University labs and technical colleges keep asking us for a small four-wheeled robot base that they can take outside, on paving and short grass in dry weather. They bolt their own computer and lidar on top and drive it by radio or from that computer. Plan on 500 a year. It's a middle-priced product: solid and repairable in a lab, but cost does count.

It carries 10 kg on top, does at least 0.8 m/s on the flat with that load, climbs a 10 degree ramp and clears stones 40 mm high between its wheels. It has to turn round in a 600 mm aisle. The labs' lockers are 520 long, 400 wide and 280 mm high inside, and one person lifts it, so keep it under 10 kg empty. Students will run it into walls and haul it up by one end, so the middle of each end must take a 500 N knock and a 250 N upward pull. It runs on a 22.2 V lithium pack. The base itself draws 250 W at most in steady driving, and a charge should last an hour's lesson. The pack must be swappable without opening the body. I want an emergency stop at the back that stops the wheels but leaves the electronics awake. If the power dies on that ramp it mustn't run away, though a creep below 0.2 m/s is fine.

Users' payload plates have M4 holes, 172 mm apart lengthways and 192 mm across. The lidar takes four M3 screws on a 40 mm square. We're a sheet-metal shop with a small machine room. There is money for one dedicated mould or die at most, and assembly is two people with hand tools and a bench press.

---

**What the brief turns into**

I estimate 8.5 kg empty, so 18.5 kg laden, or 45 N on each wheel. The hard cases are turning with the full load, a knock on one end, and swapping the pack.

**1. Steer by driving the two sides at different speeds.** Steered front wheels at 35 degrees, on a 266 mm wheelbase, need a circle more than 1.2 m across. The aisle is 600 mm. With four fixed wheels, 308 mm apart across the tyres' middles, the base spins within about 540 mm. The price is that the tyres scrub sideways in every turn, and that sizes the drive.

**2. Rigid axles on 150 x 50 mm foam-filled tyres.** The tyres are the only suspension, which saves arms and springs. The motors lie in line with the axles, so the lowest screw heads end up 26 mm below the axle. A 125 mm tyre would leave 36 mm under them, which is too little. The 150 mm tyre leaves 48.8 mm.

**3. One gearmotor for each wheel.** In a spin on concrete (friction 0.8) the tyre's forward force is about 0.65 of its grip: 45 x 0.8 x 0.65 x 0.075 m = 1.8 N m. Rolling drag brings that to 1.9 N m, and at a friction of 1 it is 2.3 N m. The 10 degree ramp needs only about 0.7 N m.

- The motor gives 0.032 N m/A. Through a 40:1 planetary gearhead at 72% that is 2.3 N m at 2.5 A, and 3.7 N m at the drivers' 4 A limit.
- 5,400 rpm / 40 = 135 rpm, or 1.06 m/s at 24 V, and about 0.96 m/s at 22.2 V.
- One motor a side would need 4.6 N m from one gearhead, plus a chain or belt with its guard.

**4. Keep the wheel's load off the gearhead.** A wheel hung on the gearhead's shaft would tip it with 45 x 43 mm + 28 x 75 mm = 4 N m, more than a 36 mm gearhead is normally built for. So each wheel has its own axle in two sealed 15 x 28 x 7 bearings, 14 mm apart. A bronze Oldham ring passes on the torque, but not the wheel's load. The outer bearing sees 45 x 26.5/14 + 28 x 75/14, about 235 N, roughly a tenth of its static rating.

**5. Put the bearing housings inside the wheels.** Each motor with gearhead and encoder is 104 mm long, and the body is 230 mm wide inside. Housings of 27.5 mm inside it would add 41 mm and, with the same gap to the tyres, make the base 399 mm wide in a 400 mm locker. Outside, they fill the dish of the rim. One 22 mm bore in a 4 mm steel motor bracket centres both gearhead and housing.

**6. A split rim round a foam core.** Two like halves clamp the tyre, so no bead has to be levered over a flange. They are bolted through the hub into lock nuts. An inner tube at 2 bar would push the halves apart with about 1,100 N (0.2 N/mm² on 5,500 mm²), and anyone who loosened the rim screws before letting the air out could be hit by them. So closed-cell foam fills the tyre instead. It is turned from block, which takes no mould, and at 70 g it weighs about as much as a tube with its valve. The wheel slides on a 12 mm hexagon and is held by one M3 centre screw. At 4,000 halves a year, and with one shape for all, this is where the single die goes: die-cast A380, skimmed on the split face.

**7. A bolted aluminium sheet body.** The outer sheets weigh about 2 kg in 5052. In steel of the same thickness they would weigh about 6 kg, and the base over 12 kg.

- Two 3 mm side plates carry the housings. The 2 mm deck lies on their top edges and on two cross members.
- The floor is a 2 mm tray. Clinch nuts give M4 threads in thin sheet, so the outside opens with one hex key.

**8. Bumpers that also serve as handles.** Each is a 12 mm bar on two posts, 153 mm apart, with 18 mm of finger room behind it.

- Knock, bar: 500 x 153/4 / 170 mm³ = 113 MPa.
- Knock, end cover: 250 N x 38.5 mm on the upright face alone, through the charging socket's hole, gives 163 MPa in 2.5 mm sheet. The same sum in 2 mm gives 255 MPa, above the alloy's yield of about 190 MPa.

**9. The pack leaves downward.** It sits between the motor pairs, strapped to a hatch in the floor. The hatch hangs by keyholes on four slackened screws. Pack, hatch and straps are 47.5 mm high and leave between the left and right wheels, under the end cover's lower edge at 51 mm. A pack under the deck would mean unbolting the user's payload.

**10. Stop and power loss.** The stop button drops a relay that cuts the motor supply, and two more that put 3.9 ohms across each motor. The logic stays on. The main switch drops the same relays. Holding brakes would add four bought parts, and the brief allows a creep, but only when the power dies. For the stop to hold on the ramp, one motor of each axle, both on the same side so that uneven ground can't unload both, must get a spring-applied brake. The same button must drop it, but only after the resistors have slowed the wheels, or it could swing the base round; its torque and its room between the motors' tails have to be worked out, and it may cost width. The model that follows doesn't have this brake yet, and that holds up its release.

**Wiring**

- Four boards stand on a shelf above the battery: power, controller and one driver board for each axle.
- The motors' peak is 4 x 4 = 16 A, behind a 20 A fuse and a 30 A relay.
- Most cables cross above the boards and plug into them. Battery and main switch have XT60s of opposite gender, so they can't be swapped. No cable crosses a moving joint.
- The battery lead has slack for lowering the pack, and the antenna lead has a loop for lifting the deck.

**Making**

- Sheet pieces: laser-cut, bent where needed, with the outer ones powder coated. Holes too near a bend are drilled afterwards.
- Motor brackets: laser-cut and bent S235, then reamed and drilled in one jig.
- Housings, hubs, posts and spacers: turned from 6061 bar, and milled or drilled where needed. Axles: C45, with ground journals.
- Bought: gearmotors, tyres with foam cores, bearings, circlips, battery, relays, connectors, switches, radio and fasteners.

**Assembly**

1. Press in the clinch nuts, standoffs, drive pins and dowels. Screw each gearmotor to its bracket, and stand the bracket's tongue in the floor.
2. Stand the shelf with its boards in the floor's slots. Screw the corner brackets to the side plates and the cross members to the left one, then close both plates on the dowels.
3. Put the coupling rings on their pins, then screw on the housings with bearings and axles.
4. Fit the covers with bumpers and controls, then the battery from below. Plug the harness.
5. Build the wheels on the bench, slide them on and tighten the centre screws.
6. Put in the fuse and close the deck.

For service, four screws open the deck and one frees a wheel.

**Check against the brief**

| Target | Verdict |
|---|---|
| 10 kg payload | Met: about 1 mm of sag even if it all sits on the deck's middle, and about 50 MPa, or 100 at the grommet's hole, of about 190 |
| 0.8 m/s | Met: 0.96 m/s at 22.2 V and rated torque |
| 10 degree ramp | Met: 0.7 of 2.3 N m |
| 40 mm clearance | Met: 48.8 mm before the tyres squash, which leaves 8.8 mm for that; measure it laden |
| 600 mm aisle | Met: about 540 mm |
| Locker 520 x 400 x 280 | Met: 457 x 358 x 238.5 mm |
| Under 10 kg | 8.5 kg estimated; weigh the first one |
| 500 N knock | Met by calculation in the bar's middle, at 113 of about 240 MPa, but the rear cover reaches 163 of about 190 MPa; try it on the first one |
| 250 N lift | To be tested: 3 N m at each post's foot bends the cover locally |
| 250 W | Met: the ramp takes about 4 x 0.8 A x 25.2 V = 81 W, plus a few watts of electronics. Turning without a break at rated torque takes 222 W at 22.2 V. On a freshly charged pack it would take just over 250 W, so in turns the controller caps the duty there at 22.2 / 25.2 = 88%, which brings it back to 222 W |
| One hour | To be tested: 111 Wh allows 111 W on average, of which the user's computer and lidar, together with the controller, may take up to 51 W; turning at rated torque all the time empties it in half an hour |
| Pack swap, body closed | To be tested on hard, flat ground: 3.7 mm to spare under the cover, less the tyres' squash on their foam cores |
| Stop with electronics awake | Met on the flat, in an estimated 0.2 m laden; missed on the ramp, where it still creeps |
| Creep below 0.2 m/s | About 0.1 m/s estimated; to be tested |
| Payload and lidar holes | Pitches met, but the antenna stands inside the payload pattern, where a flat plate would hit it and also cover the lidar's holes. The buyer must give the plates' outline, and the antenna must move clear of it. The plates also need an opening for the lidar and for the grommet, which stands 3.5 mm above the deck, or else spacers and lidar holes of their own. The screws or nuts under the deck can only be reached with it lifted off |
| One die | Met: only the rim half needs one |
| Middle price | Not costed; parts and hours must be priced before release |
| Radio or user's computer | Receiver and antenna are drawn; the controller's USB socket and the payload's power socket aren't in the model yet and must be placed |
| Paving and short grass | Paving: 1.9 of 2.3 N m in a spin. Grass isn't worked out; measure the motors' current there |
| Two people, hand tools, bench press | The steps above need no other tools, but they leave out soldering the boards' sockets and relays, which takes an iron; time the first one against 500 a year |

**Weak spots I accept**

- The same 500 N on the very end of a bumper puts about 630 N on one post and will probably dent the cover. The brief asks it only of the middle; posts further apart would help.
- The hub can rock in the hexagon's play when the drive reverses. The centre screw therefore needs thread lock, renewed whenever the wheel has been off.
- The foam core can't be pumped up when it goes soft, and its drag, weight, give and grip on the beads have to be tested before release.
- The nuts of the four rim screws can only be held with the wheel off.
- The deck's holes are open, so this is a dry-weather machine.
- With rigid axles, a wheel can go light on rough ground.

design.py (build123d, millimetres) builds the pieces and their assembly, and ends with product, the parts list, where each made piece names the folder of its shop programs. Its other words: bodies: what moves as one, the first standing still; joins: how the copies of a body hold; joints: a tree, each at 0 in the pose drawn; rolls: how it runs on the floor; cables: drawn only; order: each copy with the way it comes from, and how far; show: about six seconds of the product at work; along: threaded on before the wire is fixed; carries: the load of its use; yearly: how many are made in a year; spec: the ratings, loads, sizes and flows of such a product; drives: what moves each axis; tools: tool points with their payload. Part 1 of 2:

FILE: design.py
"""Four-wheel skid-steer robot base. X points forward, Y to the left, Z up from the floor."""

import math

from build123d import *


# ---------------------------------------------------------------- axes
WHEELBASE = 266
TRACK = 308
TYRE_D, TYRE_W = 150, 50
AXLE_Z = TYRE_D / 2
# Each wheel: its end, its side, and the angle to which it has turned.
WHEELS = {"front left": (1, 1, 40), "front right": (1, -1, 40), "rear left": (-1, 1, 35), "rear right": (-1, -1, 35)}
GEAR_RATIO, GEAR_EFFICIENCY = 40, 0.72  # a laden spin asks 1.9 N m of each wheel on concrete and 2.3 at a friction of 1
MOTOR_RPM, MOTOR_NM_PER_A, MOTOR_RATED_A, MOTOR_PEAK_A = 5400, 0.032, 2.5, 4  # the drivers hold the peak
WHEEL_RATED_NM, WHEEL_PEAK_NM = (round(amps * MOTOR_NM_PER_A * GEAR_RATIO * GEAR_EFFICIENCY, 2) for amps in (MOTOR_RATED_A, MOTOR_PEAK_A))
PAYLOAD_KG = 10
KNOCK_N, LIFT_N = 500, 250  # on a bumper

# ---------------------------------------------------------------- holes and fasteners
M3_CLEAR, M4_CLEAR = 3.4, 4.5
CLINCH_HOLE, STANDOFF_HOLE = 5.4, 4.2
STANDOFF_H = 8
PIN_D, PIN_CLEAR = 3, 3.4  # dowels and drive pins
TAB_PLAY = 0.2  # a side, in the floor's slots and notches
PITCH = {3: 0.5, 4: 0.7}
CAP_HEAD = {3: (5.5, 2.5), 4: (7, 3)}  # ISO 4762: head and key
SEMS_WASHERS = {3: (7, 0.5, 0.8), 4: (9, 0.8, 1)}  # plain washer across and thick, spring washer thick

# ---------------------------------------------------------------- body
BODY_W = 236
BOTTOM_Z, TOP_Z = 53, 182
SHOULDER_X, NOSE_X = 145, 196
SLOPE = 40
CHIN = 21
BROW_Z = TOP_Z - (NOSE_X - SHOULDER_X) * math.tan(math.radians(SLOPE))
SIDE_T, SIDE_CORNER_R = 3, 3
EDGE_BREAK = 0.3  # on the side plates' outline and under the floor
INNER_Y = BODY_W / 2 - SIDE_T
SHEET_T, SHEET_R = 1.5, 1.5  # cross members, corner brackets and shelf
SHEET_BEND = SHEET_T + SHEET_R
RELIEF = 2
SCREW_Y = 108
CROSS_SCREW = (137, 172.5)
SHELF_SCREW = (80, 146.5)
CORNER_SCREWS = [(148, 117), (171, 104)]  # behind the tyre
MOTOR_WINDOW_D = 36

DECK_L, DECK_T = 238, 2
DECK_Z = TOP_Z + DECK_T
DECK_SCREW_X = 108
PAYLOAD_PITCH, PAYLOAD_HOLE = (172, 192), M4_CLEAR
SENSOR_X, SENSOR_SQUARE, SENSOR_HOLE = 40, 40, 3.4
SENSOR_PIN_PITCH, SENSOR_PIN_HOLE = 64, 2.5
GROMMET_X, GROMMET_HOLE, GROMMET_D, GROMMET_BORE, GROMMET_LIP = -19, 20, 25, 16, 3.5
GROMMET_BARB = 0.8
ANTENNA_AT, SPARE_SMA_AT, SMA_HOLE = (-59, -86), (-47, -86), 6.8  # with room for the powder coat

COVER_W, SEAM = 234, 0.5
COVER_T, COVER_R = 2.5, 2.5  # thick enough to carry the bumper posts
COVER_START_X = DECK_L / 2 + SEAM
# The cover's facets: where each begins, how far it has turned down, and how far along it its screws lie.
FACETS = {"top": ((COVER_START_X, TOP_Z), 0, 12.5), "slope": ((SHOULDER_X, TOP_Z), SLOPE, 33),
          "upright": ((NOSE_X, BROW_Z), 90, 35.5), "chin": ((NOSE_X, BOTTOM_Z + CHIN), 135, 14)}
END_OUTLINE = [corner for corner, _, _ in FACETS.values()] + [(NOSE_X - CHIN, BOTTOM_Z)]
STRIP_SCREW_X = COVER_START_X + FACETS["top"][2]
BUTTON_ALONG = 49  # down the rear slope, where a palm reaches the stop button over the bumper
CHARGE_Z = 125  # on the rear face, above the bumper
STOP_Y, CHARGE_Y, SWITCH_Y = 0, 29, 55
BUTTON_THREAD, JACK_THREAD, PANEL_PLAY = 16, 8, 0.5  # with room for the powder coat
STOP_DEPTH, SWITCH_DEPTH, JACK_DEPTH = 32, 30, 13  # to the ends of their terminals
TERMINAL_PITCH = 7

# The rear end has the same bumper as the front
BAR_D, BAR_L, BAR_X, BAR_Z, BAR_CHAMFER = 12, 232, 222.5, 111, 0.8
BAR_THREAD_L, BAR_HOLE_L = 9, 10.2
POST_D, POST_PITCH = 10, 153
POST_L = BAR_X - NOSE_X - COVER_T  # from the cover to the bar's axis

TAB_W, TAB_H, TAB_ROOT = 18, 15, 1  # the corner bracket's tabs
CORNER_FOOT = (172, 97)  # the step that clears the motor bracket
CORNER_BACK_X, CORNER_TOP_Z = 141, 150
LEDGE_X, LEDGE_H = 114, 6  # the corner bracket's arm, on which the cross member rests
CROSS_X0, CROSS_X1 = 98, 144
CROSS_LIP_L, CROSS_LIP_H, CROSS_TAB_H = 190, 12, 17
SHELF_Z, SHELF_L, SHELF_WALL_L, SHELF_WALL_H, SHELF_LIP_W, SHELF_LIP_H = 118, 192, 180, 36, 216, 10
LEG_Y, LEG_W, LEG_TAB_W = 52, 24, 12  # the shelf stands on four legs, whose tabs enter the floor
FLOOR_T, FLOOR_R = 2, 2
FLOOR_L, FLOOR_WALL_L, FLOOR_WALL_H = 2 * (NOSE_X - CHIN - SEAM), 186, 15
FLOOR_Y = INNER_Y - SEAM
FLOOR_Z = BOTTOM_Z + FLOOR_T
HATCH, HATCH_WINDOW, HATCH_SCREW, HATCH_R = (186, 168), (134, 153), (79, 60), 5  # the battery comes out downward on it
KEYHOLE_D, KEYHOLE_SLIDE = 8.5, 6.5  # the hatch hangs on its slackened screws until it is slid forward
END_STOP_W, END_STOP_H = 70, 20  # bent up at both ends of the battery
HATCH_Z = BOTTOM_Z - FLOOR_T

# ---------------------------------------------------------------- drive; stations count from the robot's middle plane
BRACKET_T, BRACKET_R, BRACKET_W, BRACKET_TOP = 4, 4, 72, 20
FOOT_W, FOOT_L, FOOT_SCREWS = 16, 40, (18, 33)
TONGUE_W, TONGUE_DROP, TONGUE_LEAD_IN = 32, AXLE_Z - BOTTOM_Z, 1  # it stands in a notch of the floor
DOWEL_X, DOWEL_L = 24, 10  # in each motor bracket: it carries the side plate and clocks the housing
FOOT_X = (BRACKET_W - FOOT_W) / 2
AXLE_ABOVE_FLOOR = AXLE_Z - FLOOR_Z
MOTOR_FACE = INNER_Y - BRACKET_T
GEARHEAD_D, GEARHEAD_L, MOTOR_L, ENCODER_L = 36, 33, 57, 14
PILOT_D, PILOT_H, MOTOR_PCD, MOTOR_TAP_L = 22, 2, 28, 8  # face of a 36 mm planetary gearhead
SHAFT_D, SHAFT_L, DRIVE_PIN_AT, DRIVE_PIN_L = 8, 10, 4.5, 16
LEAD_BOSS_H = 3
ENCODER_LEAD_Y, MOTOR_LEAD_Y = 10, 16.5

# Each wheel's axle runs in two bearings. The inner one lies between a shoulder and a circlip and takes the thrust; the outer one floats in the bore.
BEARING_BORE, BEARING_D, BEARING_W, BEARING_RING_D = 15, 28, 7, 19.2  # 6902-2RS
SPACER_D, SPACER_BORE, SPACER_L = 18, 15.2, 7  # between the inner rings
CLIP_T, CLIP_GROOVE_D, CLIP_GROOVE_W = 1.2, 29.4, 1.3  # DIN 472 for a bore of 28
LEAD_IN = 0.5
BEARINGS_L = 2 * BEARING_W + SPACER_L
HOUSING_D, HOUSING_FLATS, HOUSING_FLANGE_T, HOUSING_NOSE_D = 60, 40, 5, 35
HOUSING_SPIGOT_D, HOUSING_SPIGOT_L, HOUSING_BORE = PILOT_D - 0.04, SIDE_T + 1.5, 19
HOUSING_SEAT, HOUSING_RECESS_D, HOUSING_RECESS = 6, 24, 0.5
HOUSING_L = HOUSING_SEAT + BEARINGS_L + LEAD_IN
HOUSING_SCREWS = (48, 14)
AXLE_START = BODY_W / 2 + HOUSING_SEAT
BEARING_STATIONS = (AXLE_START, AXLE_START + BEARING_W + SPACER_L)

# An Oldham coupling: its ring slides on the shaft's pin one way and on the axle's dogs the other, so the gearhead gives torque and carries no wheel load.
COUPLING_D, COUPLING_BORE, COUPLING_L, COUPLING_FLOAT = 18, 8.6, 8, 0.3
COUPLING_SLOT_W, COUPLING_SLOT_H, COUPLING_LEAD_IN = PIN_D + 0.06, 3.7, 0.3
COUPLING_START = MOTOR_FACE + PILOT_H + 0.5
AXLE_HEAD_T = AXLE_START - COUPLING_START - COUPLING_L - COUPLING_FLOAT
JOURNAL_D, JOURNAL_L = BEARING_BORE + 0.01, BEARINGS_L - 0.3  # m5, and short of the outer bearing's face, so that the hub clamps both rings
JOURNAL_RELIEF_D, JOURNAL_RELIEF_W = 14.6, 1.5
HEX_AF, HEX_PLAY, HEX_D, HEX_L = 12, 0.06, 13.5, 8  # the 12 mm hexagon of a wheel hub
AXLE_L = BEARINGS_L + HEX_L
AXLE_TAP_L, AXLE_HOLE_L = 8, 10

RIM_D, RIM_H, RIM_WEB_T, RIM_BORE = 86, 19, 2.5, 35
RIM_PCD, RIM_THREAD = 50, 4
RIM_WELL = [(32.5, RIM_WEB_T), (34.5, 15.5), (38.5, 16.5), (39.5, RIM_H)]  # the dish, from the web to the lip
RIM_SEAT = [(35.5, 0), (36.5, 12.5), (RIM_D / 2, 16.5)]  # the tyre's side

# Rim and hub are bolted into one wheel, with lock nuts behind it. It comes off whole by the centre screw, and only then can the nuts be reached.
HUB_START = AXLE_START + BEARINGS_L
HUB_BOSS_D, HUB_FLANGE_D, HUB_FLANGE_T = 19, 62, 4.5
HUB_SPIGOT_D, HUB_PROUD = RIM_BORE - 0.1, 1
HUB_SEAT = TRACK / 2 - RIM_WEB_T - HUB_START
HUB_L = HUB_SEAT + 2 * RIM_WEB_T + HUB_PROUD
HUB_HEX_L, HUB_PILOT_D, HUB_PILOT_L, HUB_MOUTH_D = HEX_L + 0.5, 12.2, HEX_L + 2, 14.5
HUB_HOLE_D, HUB_HOLE_PCD = 4.5, 21
HUB_HOLE_L = 8

TREAD_PITCHES, TREAD_DEPTH, TREAD_W, CROWN_DROP = 36, 2.8, 40, 5.5
LUG_W, LUG_FROM, SIPE_W, SIPE_PITCH, SIPE_L = 9, 11.5, 1, 3.2, 7.5
CROWN_FLAT, LUG_DROP, LUG_R = 8, 1.2, 20
LUG_SKIRT = (64.5, 22.4)
TYRE_SHOULDER = [(63, 22.6), (67.2, 17.5), (70.6, 10.5)]  # the carcass, from the sidewall to the crown
CENTRE_BLOCK = [(-3.5, 9), (6.5, 9), (3.5, 4.5), (4.5, -1), (-5.5, 3.2)]
WHISKER_D, WHISKER_L = 0.5, 3.5  # left by the mould's vents
LUG_WHISKER, WHISKER_LEAN, WALL_WHISKER, WALL_WHISKERS = (69, 19), 40, (46, 19), 8
BEAD_TOE = (36, 6.5)
TYRE_INSIDE = [BEAD_TOE, (45.5, 14.5), (55, 21.5), (63.5, 15), (69, 0)]

# ---------------------------------------------------------------- electrics
BATTERY = (80, 140, 38)  # with hatch and straps it is 47.5 high, and passes under the belly
PAD_T = 3
STRAP_W, STRAP_T, STRAP_Y = 20, 1.5, 42
STRAP_SLOT = (STRAP_W + 1, 4)
STRAP_X = (BATTERY[0] + STRAP_T) / 2
BATTERY_Z = BOTTOM_Z + PAD_T
END_STOP_Y = BATTERY[1] / 2 + PAD_T + FLOOR_T
END_PAD = (END_STOP_W - 4, HATCH_Z + END_STOP_H - BATTERY_Z)
LEAD_GROMMET_AT = (-56, 90)  # where the battery's lead passes the shelf
RECEIVER, RECEIVER_AT = (36, 22, 10), (-66, -78)
SMA_THREAD, SMA_PITCH, SMA_L, SMA_TAIL = 6.35, 0.706, 12, 9  # 1/4-36 UNS
ANTENNA_Z, ANTENNA_L = DECK_Z + 6.5, 48
ANTENNA_COUPLING_L, ANTENNA_NECK_D, ANTENNA_STEP, ANTENNA_D, ANTENNA_TIP_D = 7, 7.5, 13, 10, 6

PCB_T, PCB_R, PCB_HOLE, PCB_INSET = 1.6, 3, 3.2, 4
PCB_Z = SHELF_Z + STANDOFF_H
CONTROLLER_PCB, POWER_PCB, DRIVER_PCB = (70, 90), (70, 100), (54, 90)
# Each board on the shelf: its size, its place and its turn
BOARDS = {"Controller board-1": (CONTROLLER_PCB, (0, -55), 0), "Power board-1": (POWER_PCB, (0, 58), 0),
          "Driver board-1": (DRIVER_PCB, (65, 0), 0), "Driver board-2": (DRIVER_PCB, (-65, 0), 180)}
# Amass XT and JST connectors: length, width, the socket's height, the height when mated, and the pitch.
CONNECTORS = {"XT60": (15.6, 8.2, 16, 24, 7.2), "XT60F": (15.6, 8.2, 16, 24, 7.2), "VH2": (9.8, 9.6, 11, 16.5, 3.96), "VH3": (13.8, 9.6, 11, 16.5, 3.96),
              "XH2": (7.4, 5.8, 7, 10, 2.5), "XH4": (12.4, 5.8, 7, 10, 2.5), "XH5": (14.9, 5.8, 7, 10, 2.5), "XH6": (17.4, 5.8, 7, 10, 2.5),
              "XH8": (22.4, 5.8, 7, 10, 2.5)}
FEMALE = "XT60F"  # the other gender: its socket has the nose, and its plug the shroud
SOCKET_WALL, SOCKET_DEPTH, SOCKET_KEY = 0.8, 5, 1.2
# Their pins: how many, how far the row lies off the middle, and the hole in the board.
PIN_ROWS = {"XT60": (2, 0, 4.5), "XT60F": (2, 0, 4.5), "VH2": (2, 0.35, 1.7), "VH3": (3, 0.35, 1.7),
            "XH2": (2, 0.5, 0.95), "XH4": (4, 0.5, 0.95), "XH5": (5, 0.5, 0.95), "XH6": (6, 0.5, 0.95), "XH8": (8, 0.5, 0.95)}
PEGS = {"VH2": [(-3.5, 3.75, 1.45)], "VH3": [(-5.45, 3.75, 1.45)]}
PIN_PLAY, PIN_L = 0.3, PCB_T + 1.5
# The sockets of each board: kind, place and turn
POWER_SOCKETS = {"battery": ("XT60", -28, 32, 90), "switch": ("XT60F", -28, 12, 90), "charge": ("VH2", -28, -4.5, 90),
                 "stop": ("XH2", -28, -17, 90), "rear driver": ("VH3", -28, -31, 270), "front driver": ("VH3", 28, -31, 90),
                 "logic": ("XH6", 0, -45, 0)}
DRIVER_SOCKETS = {"supply": ("VH3", 20, 0, 90), "motor a": ("VH2", 20, MOTOR_LEAD_Y, 90), "motor b": ("VH2", 20, -MOTOR_LEAD_Y, 90),
                  "control": ("XH8", -22, 0, 90)}
CONTROLLER_SOCKETS = {"logic": ("XH6", 0, 40, 0), "front driver": ("XH8", 30, 23, 90), "rear driver": ("XH8", -30, 23, 90),
                      "front left": ("XH4", 30, 4, 90), "front right": ("XH4", 30, -10, 90),
                      "rear left": ("XH4", -30, 4, 90), "rear right": ("XH4", -30, -10, 90), "receiver": ("XH5", -30, -25, 90)}
SOCKETS = {"Controller board-1": CONTROLLER_SOCKETS, "Power board-1": POWER_SOCKETS,
           "Driver board-1": DRIVER_SOCKETS, "Driver board-2": DRIVER_SOCKETS}
MAIN_WIRE, SUPPLY_WIRE, MOTOR_WIRE, THIN_WIRE = 3.4, 2.6, 2.2, 1.6  # 14, 16, 18 and 22 AWG
SIGNAL_CABLE, CONTROL_CABLE, COAX = 3, 4, 1.8  # 4 and 8 x 26 AWG, and RG178
RELAY, RELAY_AT = (31.4, 27, 20), (2, -14)  # T90 size
BRAKE_RELAY, BRAKE_RELAY_AT = (12.7, 29, 15.7), (-1.5, 0, 90)  # G2RL-2 size, on each driver board
FUSE_HOLDER, FUSE_AT = (6.7, 16, 7.4), (-16, 25)  # for a mini blade fuse
FUSE, FUSE_SUNK, BLADE_T, BLADE_GRIP = (3.8, 11, 16), 6.5, 0.8, 0.04
RELAY_PINS = [(-11.9, 0.5, 1.6), (3.3, 9.4, 1.6), (5.8, -8.4, 1.6), (-9.4, 5.6, 1.1), (-9.4, -4.6, 1.1)]  # place and hole
BRAKE_RELAY_PINS = [(x, y, 1.3) for x in (3.75, -3.75) for y in (12.1, -2.9, -7.9, -12.9)]
FUSE_PINS = [(x, y, 1.8) for x in (1.7, -1.7) for y in (5, -5)]

ON_BASE = (Align.CENTER, Align.CENTER, Align.MIN)
HANGING = (Align.CENTER, Align.CENTER, Align.MAX)


# ================================================================ shared sketches and places
def polar(radius, angle):
    return radius * math.cos(math.radians(angle)), radius * math.sin(math.radians(angle))


def four(x, y):
    """A point and its mirror images in both axes."""
    return [(sx * x, sy * y) for sx in (1, -1) for sy in (1, -1)]


def on_facet(name, along=None, out=0.0):
    """A point of the side plate's front edge, by default at that facet's screw; out lifts it off the edge."""
    (x, z), turned, screw_at = FACETS[name]
    dx, dz = polar(screw_at if along is None else along, -turned)
    nx, nz = polar(out, 90 - turned)
    return x + dx + nx, z + dz + nz


def facet_plane(name, y, along=None):
    """A place on the outside of the front cover, by default at that facet's screw; its Z points out of the body."""
    x, z = on_facet(name, along, COVER_T)
    nx, nz = polar(1, 90 - FACETS[name][1])
    return Plane((x, y, z), x_dir=(0, 1, 0), z_dir=(nx, 0, nz))


def flange_section(t, r, height, root=0.0):
    """A square bend with its leg. The outer mould line is the origin, the sheet comes from -X and the leg rises along Y."""
    with BuildSketch() as section:
        Polygon((-r - t - root, 0), (0, 0), (0, height), (-t, height), (-t, t), (-r - t - root, t), align=None)
        fillet(section.vertices().sort_by_distance((-t, t))[0], r)
        fillet(section.vertices().sort_by_distance((0, 0))[0], r + t)
    return section.sketch


def flange(at, outward, rising, t, r, height):
    """The section of a flange, set on its mould line; it reaches a little way into the flat."""
    return Plane(at, x_dir=outward, z_dir=Vector(outward).cross(Vector(rising))) * flange_section(t, r, height, RELIEF)


def half_section(*points):
    """A closed outline of (radius, height) points, ready to revolve about Z."""
    with BuildSketch() as section:
        with BuildLine():
            Polyline(*points, close=True)
        make_face()
    return Plane.XZ * section.sketch


def circles(solid, diameter, z):
    """The round edges of that diameter at that height."""
    return [e for e in solid.edges().filter_by(GeomType.CIRCLE) if abs(e.radius - diameter / 2) < 1e-3 and abs(e.arc_center.Z - z) < 1e-3]


def board_holes(size):
    return four(size[0] / 2 - PCB_INSET, size[1] / 2 - PCB_INSET)


def on_board(name, x=0, y=0, turn=0):
    """A place on the top of that board."""
    _, centre, board_turn = BOARDS[name]
    return Location((*centre, PCB_Z + PCB_T), board_turn) * Location((x, y, 0), turn)


def on_axle(wheel, station):
    """A place on a wheel's axis: Z points out of the body, Y up."""
    end, side, _ = WHEELS[wheel]
    return Location(Plane((end * WHEELBASE / 2, side * station, AXLE_Z), x_dir=(-side, 0, 0), z_dir=(0, side, 0)))


def on_wheel(wheel, station):
    """The same, turned with the wheel."""
    return on_axle(wheel, station) * Rot(0, 0, WHEELS[wheel][2])


def on_side(x, z, side, y):
    """A place on a side wall, its Z pointing out of the body."""
    return Location(Plane((x, side * y, z), x_dir=(1, 0, 0), z_dir=(0, side, 0)))


def on_rear(control):
    """The place of a control on the rear cover, its Z pointing out of the body."""
    facet, along, y, _ = CONTROLS[control]
    return Rot(0, 0, 180) * Location(facet_plane(facet, -y, along))


MOTOR_SCREWS = [polar(MOTOR_PCD / 2, a) for a in range(45, 360, 90)]
RIM_SCREWS = [polar(RIM_PCD / 2, a) for a in range(45, 360, 90)]
HUB_HOLES = [polar(HUB_HOLE_PCD / 2, a) for a in range(0, 360, 90)]
HOUSING_HOLES = four(HOUSING_SCREWS[0] / 2, HOUSING_SCREWS[1] / 2)
FLOOR_SCREWS = [(x + foot, side * (INNER_Y - back)) for end, side, _ in WHEELS.values()
                for x in [end * WHEELBASE / 2] for foot in (FOOT_X, -FOOT_X) for back in FOOT_SCREWS]
LEGS = four((SHELF_L - SHEET_T) / 2, LEG_Y)
STANDOFFS = [tuple(on_board(name, *hole).position)[:2] for name, (size, _, _) in BOARDS.items() for hole in board_holes(size)]
BATTERY_SOCKET = Plane((-BATTERY[0] / 2, 0, BATTERY[2] / 2), x_dir=(0, -1, 0), z_dir=(-1, 0, 0))
BRACKET_FACETS = ("slope", "upright", "chin")
# Each control on the rear cover: its facet, how far along it, its Y, and its hole.
CONTROLS = {"stop": ("slope", BUTTON_ALONG, STOP_Y, BUTTON_THREAD + PANEL_PLAY), "switch": ("slope", BUTTON_ALONG, SWITCH_Y, BUTTON_THREAD + PANEL_PLAY),
            "charge": ("upright", BROW_Z - CHARGE_Z, CHARGE_Y, JACK_THREAD + PANEL_PLAY)}


# ================================================================ sheet metal
def make_side_plate():
    with BuildPart() as plate:
        with BuildSketch() as outline:
            front = END_OUTLINE[:0:-1]
            Polygon(*front, *[(-x, z) for x, z in reversed(front)], align=None)
            fillet(outline.vertices(), SIDE_CORNER_R)
            with Locations([(end * x, z) for end in (1, -1) for x, z in (CROSS_SCREW, SHELF_SCREW, *CORNER_SCREWS)]):
                Circle(M4_CLEAR / 2, mode=Mode.SUBTRACT)
            with Locations((WHEELBASE / 2, AXLE_Z), (-WHEELBASE / 2, AXLE_Z)):
                Circle(MOTOR_WINDOW_D / 2, mode=Mode.SUBTRACT)
                with Locations(HOUSING_HOLES):
                    Circle(M4_CLEAR / 2, mode=Mode.SUBTRACT)
            with Locations((WHEELBASE / 2 + DOWEL_X, AXLE_Z)):
                Circle(PIN_CLEAR / 2, mode=Mode.SUBTRACT)
            with Locations((-WHEELBASE / 2 + DOWEL_X, AXLE_Z)):
                SlotOverall(PIN_CLEAR + 1, PIN_CLEAR, mode=Mode.SUBTRACT)
        extrude(amount=SIDE_T)
    return plate.part


def make_deck():
    with BuildPart() as deck:
        with BuildSketch():
            RectangleRounded(DECK_L, BODY_W, 1)
            with Locations(four(DECK_SCREW_X, SCREW_Y)):
                Circle(M4_CLEAR / 2, mode=Mode.SUBTRACT)
            with GridLocations(*PAYLOAD_PITCH, 2, 2):
                Circle(PAYLOAD_HOLE / 2, mode=Mode.SUBTRACT)
            with Locations((SENSOR_X, 0)):
                with GridLocations(SENSOR_SQUARE, SENSOR_SQUARE, 2, 2):
                    Circle(SENSOR_HOLE / 2, mode=Mode.SUBTRACT)
                with GridLocations(SENSOR_PIN_PITCH, 0, 2, 1):
                    Circle(SENSOR_PIN_HOLE / 2, mode=Mode.SUBTRACT)
            with Locations((GROMMET_X, 0)):
                Circle(GROMMET_HOLE / 2, mode=Mode.SUBTRACT)
            with Locations(ANTENNA_AT, SPARE_SMA_AT):
                Circle(SMA_HOLE / 2, mode=Mode.SUBTRACT)
        extrude(amount=DECK_T)
    return deck.part


def end_cover(controls):
    """A strip with three bends that lies on the side plates' edges."""
    with BuildPart() as cover:
        with BuildSketch(Plane.XZ):
            with BuildLine():
                FilletPolyline(*END_OUTLINE, radius=COVER_R)
                offset(amount=COVER_T, side=Side.LEFT)
            make_face()
        extrude(amount=COVER_W / 2, both=True)
        with Locations([facet_plane(name, y) for name in FACETS for y in (SCREW_Y, -SCREW_Y)]
                       + [facet_plane("upright", y, BROW_Z - BAR_Z) for y in (POST_PITCH / 2, -POST_PITCH / 2)]):
            Hole(M4_CLEAR / 2, 2 * COVER_T)
        for facet, along, y, d in controls:
            with Locations(facet_plane(facet, -y, along)):
                Hole(d / 2, 2 * COVER_T)
    return cover.part


def make_front_cover():
    return end_cover([])


def make_rear_cover():
    return end_cover(CONTROLS.values())


def corner_web():
    """The corner bracket's flat web, set back from the side plate's edge to clear the bends of its tabs."""
    back = SHEET_BEND + TAB_ROOT
    step_x, step_z = CORNER_FOOT
    slope_start = on_facet("slope", FACETS["slope"][2] - TAB_W, -back)
    brow = on_facet("upright", back * math.tan(math.radians(90 - SLOPE) / 2), -back)
    jaw = on_facet("chin", back * math.tan(math.radians(45) / 2), -back)
    chin_end = on_facet("chin", FACETS["chin"][2] + TAB_W / 2 + 2, -back)
    stop_x, ledge_z = CROSS_X1 + TAB_PLAY, TOP_Z - CROSS_TAB_H
    with BuildSketch() as web:
        Polygon((step_x, chin_end[1]), chin_end, jaw, brow, slope_start, (stop_x + LEAD_IN, slope_start[1]), (stop_x, slope_start[1] - LEAD_IN), (stop_x, ledge_z),
                (LEDGE_X, ledge_z), (LEDGE_X, ledge_z - LEDGE_H), (CORNER_BACK_X, CORNER_TOP_Z), (CORNER_BACK_X, step_z), (step_x, step_z), align=None)
    return web.sketch


def make_corner_bracket():
    with BuildPart() as bracket:
        extrude(corner_web(), amount=SHEET_T)
        for name in BRACKET_FACETS:
            outward = (*polar(1, 90 - FACETS[name][1]), 0)
            extrude(flange((*on_facet(name), 0), outward, (0, 0, 1), SHEET_T, SHEET_R, TAB_H), amount=TAB_W / 2, both=True)
            with Locations(Plane((*on_facet(name), INNER_Y - SCREW_Y), z_dir=outward)):
                Hole(CLINCH_HOLE / 2, SHEET_T)
        with Locations([(*at, SHEET_T) for at in CORNER_SCREWS]):
            Hole(CLINCH_HOLE / 2, SHEET_T)
    return bracket.part


def make_mirrored_corner_bracket():
    with BuildPart() as bracket:
        add(make_corner_bracket())
        mirror(about=Plane.YZ, mode=Mode.REPLACE)
    return bracket.part


def cross_web():
    """The cross member's top, up to its bends."""
    width = CROSS_X1 - CROSS_X0
    with BuildSketch() as web:
        with Locations(((CROSS_X0 + CROSS_X1) / 2, 0)):
            Rectangle(width, 2 * (INNER_Y - SHEET_BEND))
            with GridLocations(width, 0, 2, 1):
                Rectangle(2 * (SHEET_BEND + TAB_ROOT), CROSS_LIP_L + 2 * RELIEF, mode=Mode.SUBTRACT)
    return web.sketch


def make_cross_member():
    """A channel under the seam of deck and cover; its top is z = 0."""
    middle, down = (CROSS_X0 + CROSS_X1) / 2, (0, 0, -1)
    with BuildPart() as member:
        extrude(cross_web(), amount=-SHEET_T)
        for x, way in ((CROSS_X0, -1), (CROSS_X1, 1)):
            extrude(flange((x, 0, 0), (way, 0, 0), down, SHEET_T, SHEET_R, CROSS_LIP_H), amount=CROSS_LIP_L / 2, both=True)
        for side in (1, -1):
            extrude(flange((middle, side * INNER_Y, 0), (0, side, 0), down, SHEET_T, SHEET_R, CROSS_TAB_H), amount=(CROSS_X1 - CROSS_X0) / 2, both=True)
            with Locations(on_side(CROSS_SCREW[0], CROSS_SCREW[1] - TOP_Z, side, INNER_Y), (DECK_SCREW_X, side * SCREW_Y, 0), (STRIP_SCREW_X, side * SCREW_Y, 0)):
                Hole(CLINCH_HOLE / 2, SHEET_T)
    return member.part


def shelf_web():
    """The shelf's flat, up to its bends."""
    with BuildSketch() as web:
        Rectangle(SHELF_L - 2 * (SHEET_BEND + TAB_ROOT), 2 * (INNER_Y - SHEET_BEND - TAB_ROOT))
    return web.sketch


def shelf_legs():
    """The two legs of one lip. X runs down from the lip's edge to the floor, and on into the tabs."""
    length = SHELF_Z + SHEET_T - SHELF_LIP_H - FLOOR_Z
    with BuildSketch() as legs:
        with Locations((0, LEG_Y), (0, -LEG_Y)):
            Rectangle(length, LEG_W, align=(Align.MIN, Align.CENTER))
            Rectangle(length + FLOOR_T, LEG_TAB_W, align=(Align.MIN, Align.CENTER))
        chamfer(legs.vertices().group_by(Axis.X)[-1], TONGUE_LEAD_IN)
    return legs.sketch


def make_shelf():
    """Its walls rise to the side screws; its lips turn down, so that cables pass over round edges, and end in its legs."""
    with BuildPart() as shelf:
        extrude(shelf_web(), amount=SHEET_T)
        for way in (1, -1):
            extrude(flange((0, way * INNER_Y, 0), (0, way, 0), (0, 0, 1), SHEET_T, SHEET_R, SHELF_WALL_H), amount=SHELF_WALL_L / 2, both=True)
            extrude(flange((way * SHELF_L / 2, 0, SHEET_T), (way, 0, 0), (0, 0, -1), SHEET_T, SHEET_R, SHELF_LIP_H), amount=SHELF_LIP_W / 2, both=True)
            with BuildSketch(Plane((way * SHELF_L / 2, 0, SHEET_T - SHELF_LIP_H), x_dir=(0, 0, -1), z_dir=(-way, 0, 0))):
                add(shelf_legs())
            extrude(amount=SHEET_T)
        with Locations([on_side(x, SHELF_SCREW[1] - SHELF_Z, side, INNER_Y) for x, side in four(SHELF_SCREW[0], 1)]):
            Hole(CLINCH_HOLE / 2, SHEET_T)
        with Locations([(*at, SHEET_T) for at in STANDOFFS]):
            Hole(STANDOFF_HOLE / 2, SHEET_T)
        with Locations((*LEAD_GROMMET_AT, SHEET_T)):
            Hole(GROMMET_HOLE / 2, SHEET_T)
    return shelf.part


def floor_web():
    """The floor's flat, up to its bends."""
    with BuildSketch() as web:
        RectangleRounded(FLOOR_L, 2 * FLOOR_Y, 1)
        with GridLocations(0, 2 * FLOOR_Y, 1, 2):
            Rectangle(FLOOR_WALL_L + 2 * RELIEF, 2 * (FLOOR_T + FLOOR_R + TAB_ROOT), mode=Mode.SUBTRACT)
        with GridLocations(WHEELBASE, 2 * INNER_Y, 2, 2):
            Rectangle(TONGUE_W + 2 * TAB_PLAY, 2 * BRACKET_T + TAB_PLAY, mode=Mode.SUBTRACT)
        with Locations(LEGS):
            Rectangle(FLOOR_T, LEG_TAB_W + 2 * TAB_PLAY, mode=Mode.SUBTRACT)
        with Locations(FLOOR_SCREWS):
            Circle(M4_CLEAR / 2, mode=Mode.SUBTRACT)
        RectangleRounded(*HATCH_WINDOW, HATCH_R, mode=Mode.SUBTRACT)
        with Locations(four(*HATCH_SCREW)):
            Circle(CLINCH_HOLE / 2, mode=Mode.SUBTRACT)
    return web.sketch


def make_floor_tray():
    with BuildPart() as tray:
        extrude(floor_web(), amount=FLOOR_T)
        for side in (1, -1):
            extrude(flange((0, side * FLOOR_Y, 0), (0, side, 0), (0, 0, 1), FLOOR_T, FLOOR_R, FLOOR_WALL_H), amount=FLOOR_WALL_L / 2, both=True)
    return tray.part


def hatch_web():
    """The hatch's flat, up to the bends of its end stops."""
    root = END_STOP_Y - FLOOR_T - FLOOR_R - TAB_ROOT
    with BuildSketch() as web:
        RectangleRounded(*HATCH, HATCH_R)
        with GridLocations(0, HATCH[1], 1, 2):
            Rectangle(END_STOP_W + 2 * RELIEF, HATCH[1] - 2 * root, mode=Mode.SUBTRACT)
        with Locations([(x - KEYHOLE_SLIDE / 2, y) for x, y in four(*HATCH_SCREW)]):
            SlotCenterToCenter(KEYHOLE_SLIDE, M4_CLEAR, mode=Mode.SUBTRACT)
            with Locations((-KEYHOLE_SLIDE / 2, 0)):
                Circle(KEYHOLE_D / 2, mode=Mode.SUBTRACT)
        with Locations(four(STRAP_X, STRAP_Y)):
            SlotOverall(*STRAP_SLOT, rotation=90, mode=Mode.SUBTRACT)
    return web.sketch


def make_battery_hatch():
    with BuildPart() as hatch:
        extrude(hatch_web(), amount=FLOOR_T)
        for side in (1, -1):
            extrude(flange((0, side * END_STOP_Y, 0), (0, side, 0), (0, 0, 1), FLOOR_T, FLOOR_R, END_STOP_H), amount=END_STOP_W / 2, both=True)
    return hatch.part


def bracket_web():
    """The motor bracket's upright, down to the bends of its feet; a tongue between them locates it in the floor."""
    low = -AXLE_ABOVE_FLOOR + BRACKET_T + BRACKET_R
    with BuildSketch() as web:
        with Locations((0, (BRACKET_TOP + low) / 2)):
            Rectangle(BRACKET_W, BRACKET_TOP - low)
        Rectangle(TONGUE_W, TONGUE_DROP, align=(Align.CENTER, Align.MAX))
        chamfer(web.vertices().group_by(Axis.Y)[0], TONGUE_LEAD_IN)
        with Locations([(x, low) for x in (TONGUE_W / 2 + BRACKET_T / 2, -TONGUE_W / 2 - BRACKET_T / 2)]):
            Circle(BRACKET_T / 2, mode=Mode.SUBTRACT)
        fillet(web.vertices().group_by(Axis.Y)[-1], BRACKET_T)
    return web.sketch


def make_motor_bracket():
    """The gearhead bears on z = 0. One reamed bore centres both the gearhead and the bearing housing."""
    with BuildPart() as bracket:
        extrude(bracket_web(), amount=BRACKET_T)
        for x in (FOOT_X, -FOOT_X):
            extrude(flange((x, -AXLE_ABOVE_FLOOR, BRACKET_T), (0, -1, 0), (0, 0, -1), BRACKET_T, BRACKET_R, FOOT_L), amount=FOOT_W / 2, both=True)
            with Locations([Plane((x, -AXLE_ABOVE_FLOOR, BRACKET_T - back), z_dir=(0, -1, 0)) for back in FOOT_SCREWS]):
                Hole(4 / 2, BRACKET_T)
        with Locations((0, 0, BRACKET_T)):
            Hole(PILOT_D / 2, BRACKET_T)
            with Locations(MOTOR_SCREWS):
                Hole(M3_CLEAR / 2, BRACKET_T)
            with Locations(HOUSING_HOLES):
                Hole(4 / 2, BRACKET_T)
            with Locations((DOWEL_X, 0)):
                Hole(PIN_D / 2, BRACKET_T)
    return bracket.part


def make_battery_pad():
    with BuildPart() as pad:
        with BuildSketch():
            RectangleRounded(BATTERY[0] - 4, BATTERY[1] - 4, 4)
        extrude(amount=PAD_T)
    return pad.part


def make_end_pad():
    with BuildPart() as pad:
        with BuildSketch():
            RectangleRounded(*END_PAD, 2)
        extrude(amount=PAD_T)
    return pad.part


# ================================================================ turned and cast pieces
def make_bearing_housing():
    """Its flange bears on the side plate at z = 0; the spigot passes through into the motor bracket."""
    groove = HOUSING_SEAT + BEARING_W
    with BuildPart() as housing:
        with BuildSketch():
            Circle(HOUSING_D / 2)
            Rectangle(HOUSING_D, HOUSING_FLATS, mode=Mode.INTERSECT)
        extrude(amount=HOUSING_FLANGE_T)
        Cylinder(HOUSING_NOSE_D / 2, HOUSING_L, align=ON_BASE)
        Cylinder(HOUSING_SPIGOT_D / 2, HOUSING_SPIGOT_L, align=HANGING)
        with Locations((0, 0, HOUSING_L)):
            CounterBoreHole(HOUSING_BORE / 2, HOUSING_RECESS_D / 2, HOUSING_L - HOUSING_SEAT + HOUSING_RECESS)
        with Locations((0, 0, HOUSING_SEAT)):
            Cylinder(BEARING_D / 2, HOUSING_L, align=ON_BASE, mode=Mode.SUBTRACT)
        with Locations((0, 0, groove)):
            Cylinder(CLIP_GROOVE_D / 2, CLIP_GROOVE_W, align=ON_BASE, mode=Mode.SUBTRACT)
        with Locations(HOUSING_HOLES):
            Hole(M4_CLEAR / 2)
        with Locations((DOWEL_X, 0)):
            Hole(PIN_CLEAR / 2)
        chamfer(circles(housing, BEARING_D, HOUSING_L) + circles(housing, HOUSING_NOSE_D, HOUSING_L)
                + circles(housing, HOUSING_SPIGOT_D, -HOUSING_SPIGOT_L), LEAD_IN)
    return housing.part


def make_axle():
    """Its head bears on the inner bearing at z = 0. Two dogs behind the head take the drive, and a hexagon gives it to the hub."""
    r, hexagon, back = JOURNAL_D / 2, HEX_D / 2, -AXLE_HEAD_T - COUPLING_SLOT_H
    with BuildPart() as axle:
        revolve(half_section((0, -AXLE_HEAD_T), (COUPLING_BORE / 2, -AXLE_HEAD_T), (COUPLING_BORE / 2, back), (COUPLING_D / 2, back), (COUPLING_D / 2, 0),
                             (JOURNAL_RELIEF_D / 2, 0), (JOURNAL_RELIEF_D / 2, JOURNAL_RELIEF_W), (r, JOURNAL_RELIEF_W), (r, JOURNAL_L),
                             (hexagon, JOURNAL_L), (hexagon, AXLE_L), (0, AXLE_L)), Axis.Z)
        chamfer(circles(axle, JOURNAL_D, JOURNAL_L), LEAD_IN)
        chamfer(circles(axle, HEX_D, AXLE_L), 2 * LEAD_IN)
        with BuildSketch(Plane.XY.offset(JOURNAL_L)):
            Circle(COUPLING_D / 2)
            RegularPolygon((HEX_AF - HEX_PLAY) / 2, 6, major_radius=False, mode=Mode.SUBTRACT)
        extrude(amount=AXLE_L - JOURNAL_L, mode=Mode.SUBTRACT)
        with BuildSketch(Plane.XY.offset(back)):
            Circle(COUPLING_D)
            Rectangle(PIN_D, 2 * COUPLING_D, mode=Mode.SUBTRACT)
        extrude(amount=COUPLING_SLOT_H, mode=Mode.SUBTRACT)
        with Locations((0, 0, AXLE_L)):
            CounterBoreHole((3 - PITCH[3]) / 2, 3 / 2, AXLE_TAP_L, AXLE_HOLE_L)
    return axle.part


def make_coupling_ring():
    """A slot in each face, square to the other; it goes in either way round."""
    half, c = COUPLING_SLOT_W / 2, COUPLING_LEAD_IN
    with BuildPart() as coupling:
        add(ring(COUPLING_D, COUPLING_BORE, COUPLING_L))
        for across in (Plane.YZ, Plane((0, 0, COUPLING_L), x_dir=(1, 0, 0), z_dir=(0, 1, 0))):
            with BuildSketch(across):
                Polygon((half + c, 0), (half, c), (half, COUPLING_SLOT_H), (-half, COUPLING_SLOT_H), (-half, c), (-half - c, 0), align=None)
            extrude(amount=COUPLING_D, both=True, mode=Mode.SUBTRACT)
    return coupling.part


def make_bearing_spacer():
    return ring(SPACER_D, SPACER_BORE, SPACER_L)


def make_hub():
    """From the boss that bears on the outer bearing at z = 0 to the face that shows in the rim."""
    with BuildPart() as hub:
        for d, start, end in ((HUB_BOSS_D, 0, HUB_SEAT), (HUB_FLANGE_D, HUB_SEAT - HUB_FLANGE_T, HUB_SEAT), (HUB_SPIGOT_D, HUB_SEAT, HUB_L)):
            with BuildSketch(Plane.XY.offset(start)):
                Circle(d / 2)
            extrude(amount=end - start)
        Cylinder(HUB_PILOT_D / 2, HUB_PILOT_L, align=ON_BASE, mode=Mode.SUBTRACT)
        Hole(M3_CLEAR / 2)
        chamfer(circles(hub, HUB_PILOT_D, 0), (HUB_MOUTH_D - HUB_PILOT_D) / 2)
        chamfer(circles(hub, HUB_SPIGOT_D, HUB_L) + circles(hub, HUB_FLANGE_D, HUB_SEAT) + circles(hub, HUB_FLANGE_D, HUB_SEAT - HUB_FLANGE_T), LEAD_IN)
        extrude(hex_key(HEX_AF, 0), amount=HUB_HEX_L, mode=Mode.SUBTRACT)
        with Locations(RIM_SCREWS):
            Hole(M4_CLEAR / 2)
        with Locations([(*at, HUB_L) for at in HUB_HOLES]):
            Cylinder(HUB_HOLE_D / 2, HUB_HOLE_L, align=HANGING, mode=Mode.SUBTRACT)
    return hub.part


def rim_section():
    """Web, barrel and flange of a rim half, from the split face at z = 0."""
    lip = (RIM_D / 2 - 0.2, RIM_H)
    with BuildSketch() as section:
        Polygon((RIM_BORE / 2, 0), *RIM_SEAT, lip, *reversed(RIM_WELL), (RIM_BORE / 2, RIM_WEB_T), align=None)
        for corner, radius in ((RIM_WELL[0], 1.5), (RIM_WELL[1], 2.5), (RIM_WELL[2], 1), (RIM_WELL[3], 1), (lip, 1.2), (RIM_SEAT[1], 2)):
            fillet(section.vertices().sort_by_distance(corner)[0], radius)
    return Plane.XZ * section.sketch


def make_rim_half():
    with BuildPart() as rim:
        revolve(rim_section(), Axis.Z)
        chamfer(circles(rim, RIM_BORE, 0), LEAD_IN)
        with Locations(RIM_SCREWS):
            Hole(M4_CLEAR / 2)
    return rim.part


def make_bumper_bar():
    """Along Z; the posts' tapped holes open toward -X."""
    with BuildPart() as bar:
        Cylinder(BAR_D / 2, BAR_L)
        chamfer(bar.edges().filter_by(GeomType.CIRCLE), BAR_CHAMFER)
        with Locations([Plane((-BAR_D / 2, 0, z), z_dir=(1, 0, 0)) for z in (POST_PITCH / 2, -POST_PITCH / 2)]):
            Cylinder(4 / 2, BAR_THREAD_L, align=ON_BASE, mode=Mode.SUBTRACT)
            Cylinder((4 - PITCH[4]) / 2, BAR_HOLE_L, align=ON_BASE, mode=Mode.SUBTRACT)
    return bar.part


def make_bumper_post():
    """The saddle's horns are cut back to a land."""
    with BuildPart() as post:
        Cylinder(POST_D / 2, POST_L - BAR_D / 3, align=ON_BASE)
        Hole(M4_CLEAR / 2)
        with Locations((0, 0, POST_L)):
            Cylinder(BAR_D / 2, BAR_D, rotation=(90, 0, 0), mode=Mode.SUBTRACT)
    return post.part


# ================================================================ circuit boards
def socket_pins(kind):
    """The place and the hole of each pin of that socket."""
    (count, y, hole), pitch = PIN_ROWS[kind], CONNECTORS[kind][4]
    return [((k - (count - 1) / 2) * pitch, y, hole) for k in range(count)] + PEGS.get(kind, [])


def pin_sketch(pins, play=0.0):
    with BuildSketch() as sketch:
        for x, y, hole in pins:
            with Locations((x, y)):
                Circle((hole - play) / 2)
    return sketch.sketch


def bare_board(size, sockets, *others):
    """With its mounting holes, and the holes of its sockets and of other parts, each given by place and pins."""
    parts = [(Location((x, y, 0), turn), socket_pins(kind)) for kind, x, y, turn in sockets.values()] + list(others)
    with BuildPart() as board:
        with BuildSketch():
            RectangleRounded(*size, PCB_R)
            with Locations(board_holes(size)):
                Circle(PCB_HOLE / 2, mode=Mode.SUBTRACT)
            for at, pins in parts:
                add(at * pin_sketch(pins), mode=Mode.SUBTRACT)
        extrude(amount=PCB_T)
    return board.part


def make_controller_board():
    return bare_board(CONTROLLER_PCB, CONTROLLER_SOCKETS)


def make_power_board():
    return bare_board(POWER_PCB, POWER_SOCKETS, (Pos(*RELAY_AT), RELAY_PINS), (Pos(*FUSE_AT), FUSE_PINS))


def make_driver_board():
    return bare_board(DRIVER_PCB, DRIVER_SOCKETS, (Location((*BRAKE_RELAY_AT[:2], 0), BRAKE_RELAY_AT[2]), BRAKE_RELAY_PINS))


# ================================================================ bought: wheel
def flipped(point):
    return point[0], -point[1]


def tyre_hollow():
    """The room inside the tyre, down to the rim's barrel."""
    toe, ankle, bulge, shoulder, crown = TYRE_INSIDE
    with BuildSketch() as hollow:
        with BuildLine():
            Polyline(RIM_SEAT[0], toe, ankle)
            ThreePointArc(ankle, bulge, shoulder)
            mirror(about=Plane.XZ)
            ThreePointArc(shoulder, crown, flipped(shoulder))
        make_face()
    return hollow.sketch


def tread_pitch():
    """Two siped shoulder lugs, each with its whisker, and two slanted centre blocks."""
    r, pitch = TYRE_D / 2, 360 / TREAD_PITCHES
    edge, root = (r - CROWN_DROP, TREAD_W / 2), (LUG_SKIRT[0], TREAD_W / 2 - 3)
    with BuildPart() as blocks:
        with BuildSketch(Plane.XZ.rotated((0, 0, -pitch))):
            with BuildLine():
                Polyline(edge, LUG_SKIRT, root, (r - TREAD_DEPTH - 1.5, 0))
                Polyline((r, 0), (r, CROWN_FLAT / 2), (r - LUG_DROP, LUG_FROM - 1))
                RadiusArc(edge, (r - LUG_DROP, LUG_FROM - 1), LUG_R)
                mirror(about=Plane.XZ)
            make_face()
        revolve(axis=Axis.Z, revolution_arc=2 * pitch)
        with BuildSketch(Plane.YZ):
            for turn in (0, 180):
                with Locations(Rot(0, 0, turn)):
                    Polygon(*reversed(CENTRE_BLOCK), align=None)
                    with Locations((0, LUG_FROM)):
                        Rectangle(LUG_W, TYRE_W / 2, align=(Align.CENTER, Align.MIN))
            with GridLocations(SIPE_PITCH, 2 * LUG_FROM + SIPE_L - 1, 2, 2):
                Rectangle(SIPE_W, SIPE_L + 1, mode=Mode.SUBTRACT)
        extrude(amount=r + 1, mode=Mode.INTERSECT)
        with Locations([Rot(turn, 0, 0) * Location((LUG_WHISKER[0], 0, LUG_WHISKER[1]), (0, 90 - WHISKER_LEAN, 0)) for turn in (0, 180)]):
            Cylinder(WHISKER_D / 2, WHISKER_L, align=ON_BASE)
    return blocks.part

def make_tyre():
    r = TYRE_D / 2
    with BuildPart() as tyre:
        with BuildSketch(Plane.XZ) as carcass:
            with BuildLine():
                Polyline(*RIM_SEAT)
                ThreePointArc(RIM_SEAT[-1], (TYRE_INSIDE[2][0], TYRE_W / 2), TYRE_SHOULDER[0])
                Polyline(*TYRE_SHOULDER)
                mirror(about=Plane.XZ)
                ThreePointArc(TYRE_SHOULDER[-1], (r - TREAD_DEPTH, 0), flipped(TYRE_SHOULDER[-1]))
            make_face()
            fillet([v for v in carcass.vertices() if abs(v.X - RIM_SEAT[1][0]) < 1e-3], 2)
            add(tyre_hollow(), mode=Mode.SUBTRACT)
        revolve(axis=Axis.Z)
        blocks = tread_pitch()
        with PolarLocations(0, TREAD_PITCHES):
            add(blocks.solids())
        with Locations(Location(), Rot(180, 0, 0)), Locations((0, 0, WALL_WHISKER[1])), PolarLocations(WALL_WHISKER[0], WALL_WHISKERS):
            Cylinder(WHISKER_D / 2, TYRE_W / 2 - WALL_WHISKER[1], align=ON_BASE)
    return tyre.part


def make_foam_core():
    """Drawn as squeezed between tyre and rim."""
    with BuildPart() as core:
        with BuildSketch(Plane.XZ):
            add(tyre_hollow())
        revolve(axis=Axis.Z)
    return core.part


# ================================================================ bought: drive
def make_gearhead():
    """Its mounting face is z = 0; two seams part nose, ring gear and motor plate."""
    with BuildPart() as gearhead:
        Cylinder(GEARHEAD_D / 2, GEARHEAD_L, align=HANGING)
        Cylinder(PILOT_D / 2 - 0.01, PILOT_H, align=ON_BASE)
        chamfer(circles(gearhead, PILOT_D - 0.02, PILOT_H) + circles(gearhead, GEARHEAD_D, 0), 0.3)
        for z in (-11, -29):
            revolve(half_section((GEARHEAD_D / 2 - 0.3, z), (GEARHEAD_D / 2 + 1, z - 1), (GEARHEAD_D / 2 + 1, z + 1)), Axis.Z, mode=Mode.SUBTRACT)
        revolve(half_section((0, PILOT_H), (SHAFT_D / 2 + 0.02, PILOT_H), (SHAFT_D / 2 + 0.02, -11), (11, -11), (11, -15.1), (0, -15.1)), Axis.Z, mode=Mode.SUBTRACT)
        with Locations(MOTOR_SCREWS):
            Cylinder(3 / 2, MOTOR_TAP_L, align=HANGING, mode=Mode.SUBTRACT)
    return gearhead.part


def make_output_shaft():
    """With the last planet carrier, and a cross hole for the drive pin."""
    with BuildPart() as shaft:
        revolve(half_section((0, -15), (10.5, -15), (10.5, -11.05), (SHAFT_D / 2 - 0.01, -11.05), (SHAFT_D / 2 - 0.01, SHAFT_L - 0.8),
                             (SHAFT_D / 2 - 0.8, SHAFT_L), (0, SHAFT_L)), Axis.Z)
        with Locations(Plane((0, 0, DRIVE_PIN_AT), z_dir=(1, 0, 0))):
            Hole(PIN_D / 2)
    return shaft.part


def make_motor():
    with BuildPart() as motor:
        Cylinder(GEARHEAD_D / 2 - 0.1, MOTOR_L, align=HANGING)
        chamfer(motor.edges().filter_by(GeomType.CIRCLE), 0.6)
        with Locations((0, 0, 8 - MOTOR_L)), PolarLocations(GEARHEAD_D / 2, 4, 45):
            Box(4, 9, 4, mode=Mode.SUBTRACT)
    return motor.part


def make_encoder():
    """The cap on the motor's tail; the leads leave by the boss on top."""
    with BuildPart() as encoder:
        Cylinder(GEARHEAD_D / 2, ENCODER_L, align=HANGING)
        fillet(circles(encoder, GEARHEAD_D, -ENCODER_L), 1.5)
        with Locations((0, GEARHEAD_D / 2, 0)):
            Box(7, 2 * LEAD_BOSS_H, ENCODER_L - 1, align=HANGING)
    return encoder.part


def ring(outside, bore, height):
    with BuildPart() as part:
        with BuildSketch():
            Circle(outside / 2)
            Circle(bore / 2, mode=Mode.SUBTRACT)
        extrude(amount=height)
    return part.part


def make_bearing_inner_ring():
    return ring(BEARING_RING_D, BEARING_BORE, BEARING_W)


def make_bearing_outer_ring():
    """With its balls and seals, which lie a little under the faces."""
    with BuildPart() as outer:
        add(ring(BEARING_D, BEARING_RING_D + 0.1, BEARING_W))
        with Locations((0, 0, 0), (0, 0, BEARING_W)):
            Cylinder(HOUSING_RECESS_D / 2, 0.6, mode=Mode.SUBTRACT)
    return outer.part


def make_circlip():
    with BuildPart() as clip:
        with BuildSketch():
            Circle(CLIP_GROOVE_D / 2)
            with Locations((0, 0.6)):
                Circle(CLIP_GROOVE_D / 2 - 2.3, mode=Mode.SUBTRACT)
            with PolarLocations(CLIP_GROOVE_D / 2 - 2.5, 2, 70, 80):
                Circle(2.2)
                Circle(1, mode=Mode.SUBTRACT)
            Rectangle(4.6, CLIP_GROOVE_D, align=(Align.CENTER, Align.MIN), mode=Mode.SUBTRACT)
        extrude(amount=CLIP_T)
    return clip.part


# ================================================================ bought: fasteners
def shank(d, length):
    tip = 0.12 * d
    return half_section((0, 0), (0, -length), (d / 2 - tip, -length), (d / 2, tip - length), (d / 2, 0))


def hex_key(across_flats, z):
    with BuildSketch() as key:
        RegularPolygon(across_flats / 2, 6, major_radius=False)
    return Plane.XY.offset(z) * key.sketch


def make_button_screw(d, length):
    """ISO 7380."""
    r, high, key = 0.95 * d, 0.55 * d, {3: 2, 4: 2.5}[d]
    with BuildPart() as screw:
        with BuildSketch(Plane.XZ):
            with BuildLine():
                Polyline((0.41 * r, high), (0, high), (0, 0), (r, 0), (r, 0.15 * high))
                RadiusArc((0.41 * r, high), (r, 0.15 * high), 1.15 * d)
            make_face()
        revolve(axis=Axis.Z)
        revolve(shank(d, length), Axis.Z)
        extrude(hex_key(key, high), amount=-0.6 * high, mode=Mode.SUBTRACT)
    return screw.part


def sems_stack(d):
    return sum(SEMS_WASHERS[d][1:])


def make_sems_screw(d, length):
    """ISO 4762 with a captive spring washer and plain washer, which bears on z = 0."""
    (head, key), (washer, washer_t, _), stack = CAP_HEAD[d], SEMS_WASHERS[d], sems_stack(d)
    with BuildPart() as screw:
        Cylinder(washer / 2, washer_t, align=ON_BASE)
        Cylinder(head / 2 + 0.35, stack, align=ON_BASE)
        Cylinder(head / 2, stack + d, align=ON_BASE)
        chamfer(circles(screw, head, stack + d), d / 10)
        revolve(shank(d, length - stack), Axis.Z)
        extrude(hex_key(key, stack + d), amount=-0.55 * d, mode=Mode.SUBTRACT)
    return screw.part


def make_lock_nut():
    """ISO 10511 M4."""
    with BuildPart() as nut:
        extrude(hex_key(7, 0), amount=3.2)
        revolve(half_section((0, 3.2), (3.3, 3.2), (3.3, 4.4), (2.8, 5), (0, 5)), Axis.Z)
        Hole(4 / 2)
    return nut.part


def make_pin(length):
    """A parallel pin, m6."""
    with BuildPart() as pin:
        Cylinder(PIN_D / 2 + 0.005, length, align=ON_BASE)
        chamfer(pin.edges().filter_by(GeomType.CIRCLE), 0.3)
    return pin.part


def make_clinch_nut():
    with BuildPart() as nut:
        Cylinder(7.9 / 2, 2, align=ON_BASE)
        Cylinder(CLINCH_HOLE / 2, 0.9, align=HANGING)
        Hole(4 / 2)
    return nut.part


def make_standoff():
    return ring(STANDOFF_HOLE, 3, STANDOFF_H)


def make_panel_nut(thread, across_flats, height):
    with BuildPart() as nut:
        extrude(hex_key(across_flats, 0), amount=height)
        Hole(thread / 2)
    return nut.part


# ================================================================ bought: electrics and fittings
def make_grommet():
    """A push-in grommet: a round lip above the deck, a tapered barb below."""
    bore, neck, top = GROMMET_BORE / 2, GROMMET_HOLE / 2, DECK_T + GROMMET_LIP
    with BuildPart() as grommet:
        revolve(half_section((bore, -GROMMET_LIP), (neck - 0.5, -GROMMET_LIP), (neck + GROMMET_BARB, 0), (neck, 0), (neck, DECK_T),
                             (GROMMET_D / 2, DECK_T), (GROMMET_D / 2, top), (bore, top)), Axis.Z)
        fillet(circles(grommet, GROMMET_D, top), 2.5)
        fillet(circles(grommet, GROMMET_BORE, top), 1)
    return grommet.part


def make_antenna_socket():
    """An SMA bulkhead jack; its hexagon bears under the deck at z = 0."""
    with BuildPart() as socket:
        extrude(hex_key(8, 0), amount=-2.5)
        Cylinder(SMA_THREAD / 2, SMA_L, align=ON_BASE)
        Cylinder(2, SMA_TAIL, align=HANGING)
    return socket.part


def make_antenna_nut():
    """With its lock washer."""
    with BuildPart() as nut:
        Cylinder(5, 0.6, align=ON_BASE)
        extrude(hex_key(8, 0), amount=2.6)
        Hole(SMA_THREAD / 2)
    return nut.part


def make_antenna_plug():
    """The antenna's knurled SMA coupling."""
    with BuildPart() as plug:
        Cylinder(4.5, ANTENNA_COUPLING_L, align=ON_BASE)
        Cylinder(SMA_THREAD / 2, TOP_Z + SMA_L - ANTENNA_Z, align=ON_BASE, mode=Mode.SUBTRACT)
        with Locations((0, 0, 3.5)), PolarLocations(4.5, 16):
            Box(0.6, 0.6, 4, mode=Mode.SUBTRACT)
    return plug.part


def make_antenna():
    with BuildPart() as antenna:
        revolve(half_section((0, ANTENNA_COUPLING_L), (ANTENNA_NECK_D / 2, ANTENNA_COUPLING_L), (ANTENNA_NECK_D / 2, ANTENNA_STEP), (ANTENNA_D / 2, ANTENNA_STEP),
                             (ANTENNA_TIP_D / 2, ANTENNA_L), (0, ANTENNA_L)), Axis.Z)
        fillet(circles(antenna, ANTENNA_TIP_D, ANTENNA_L), 2.6)
        fillet(circles(antenna, ANTENNA_D, ANTENNA_STEP), 0.5)
    return antenna.part
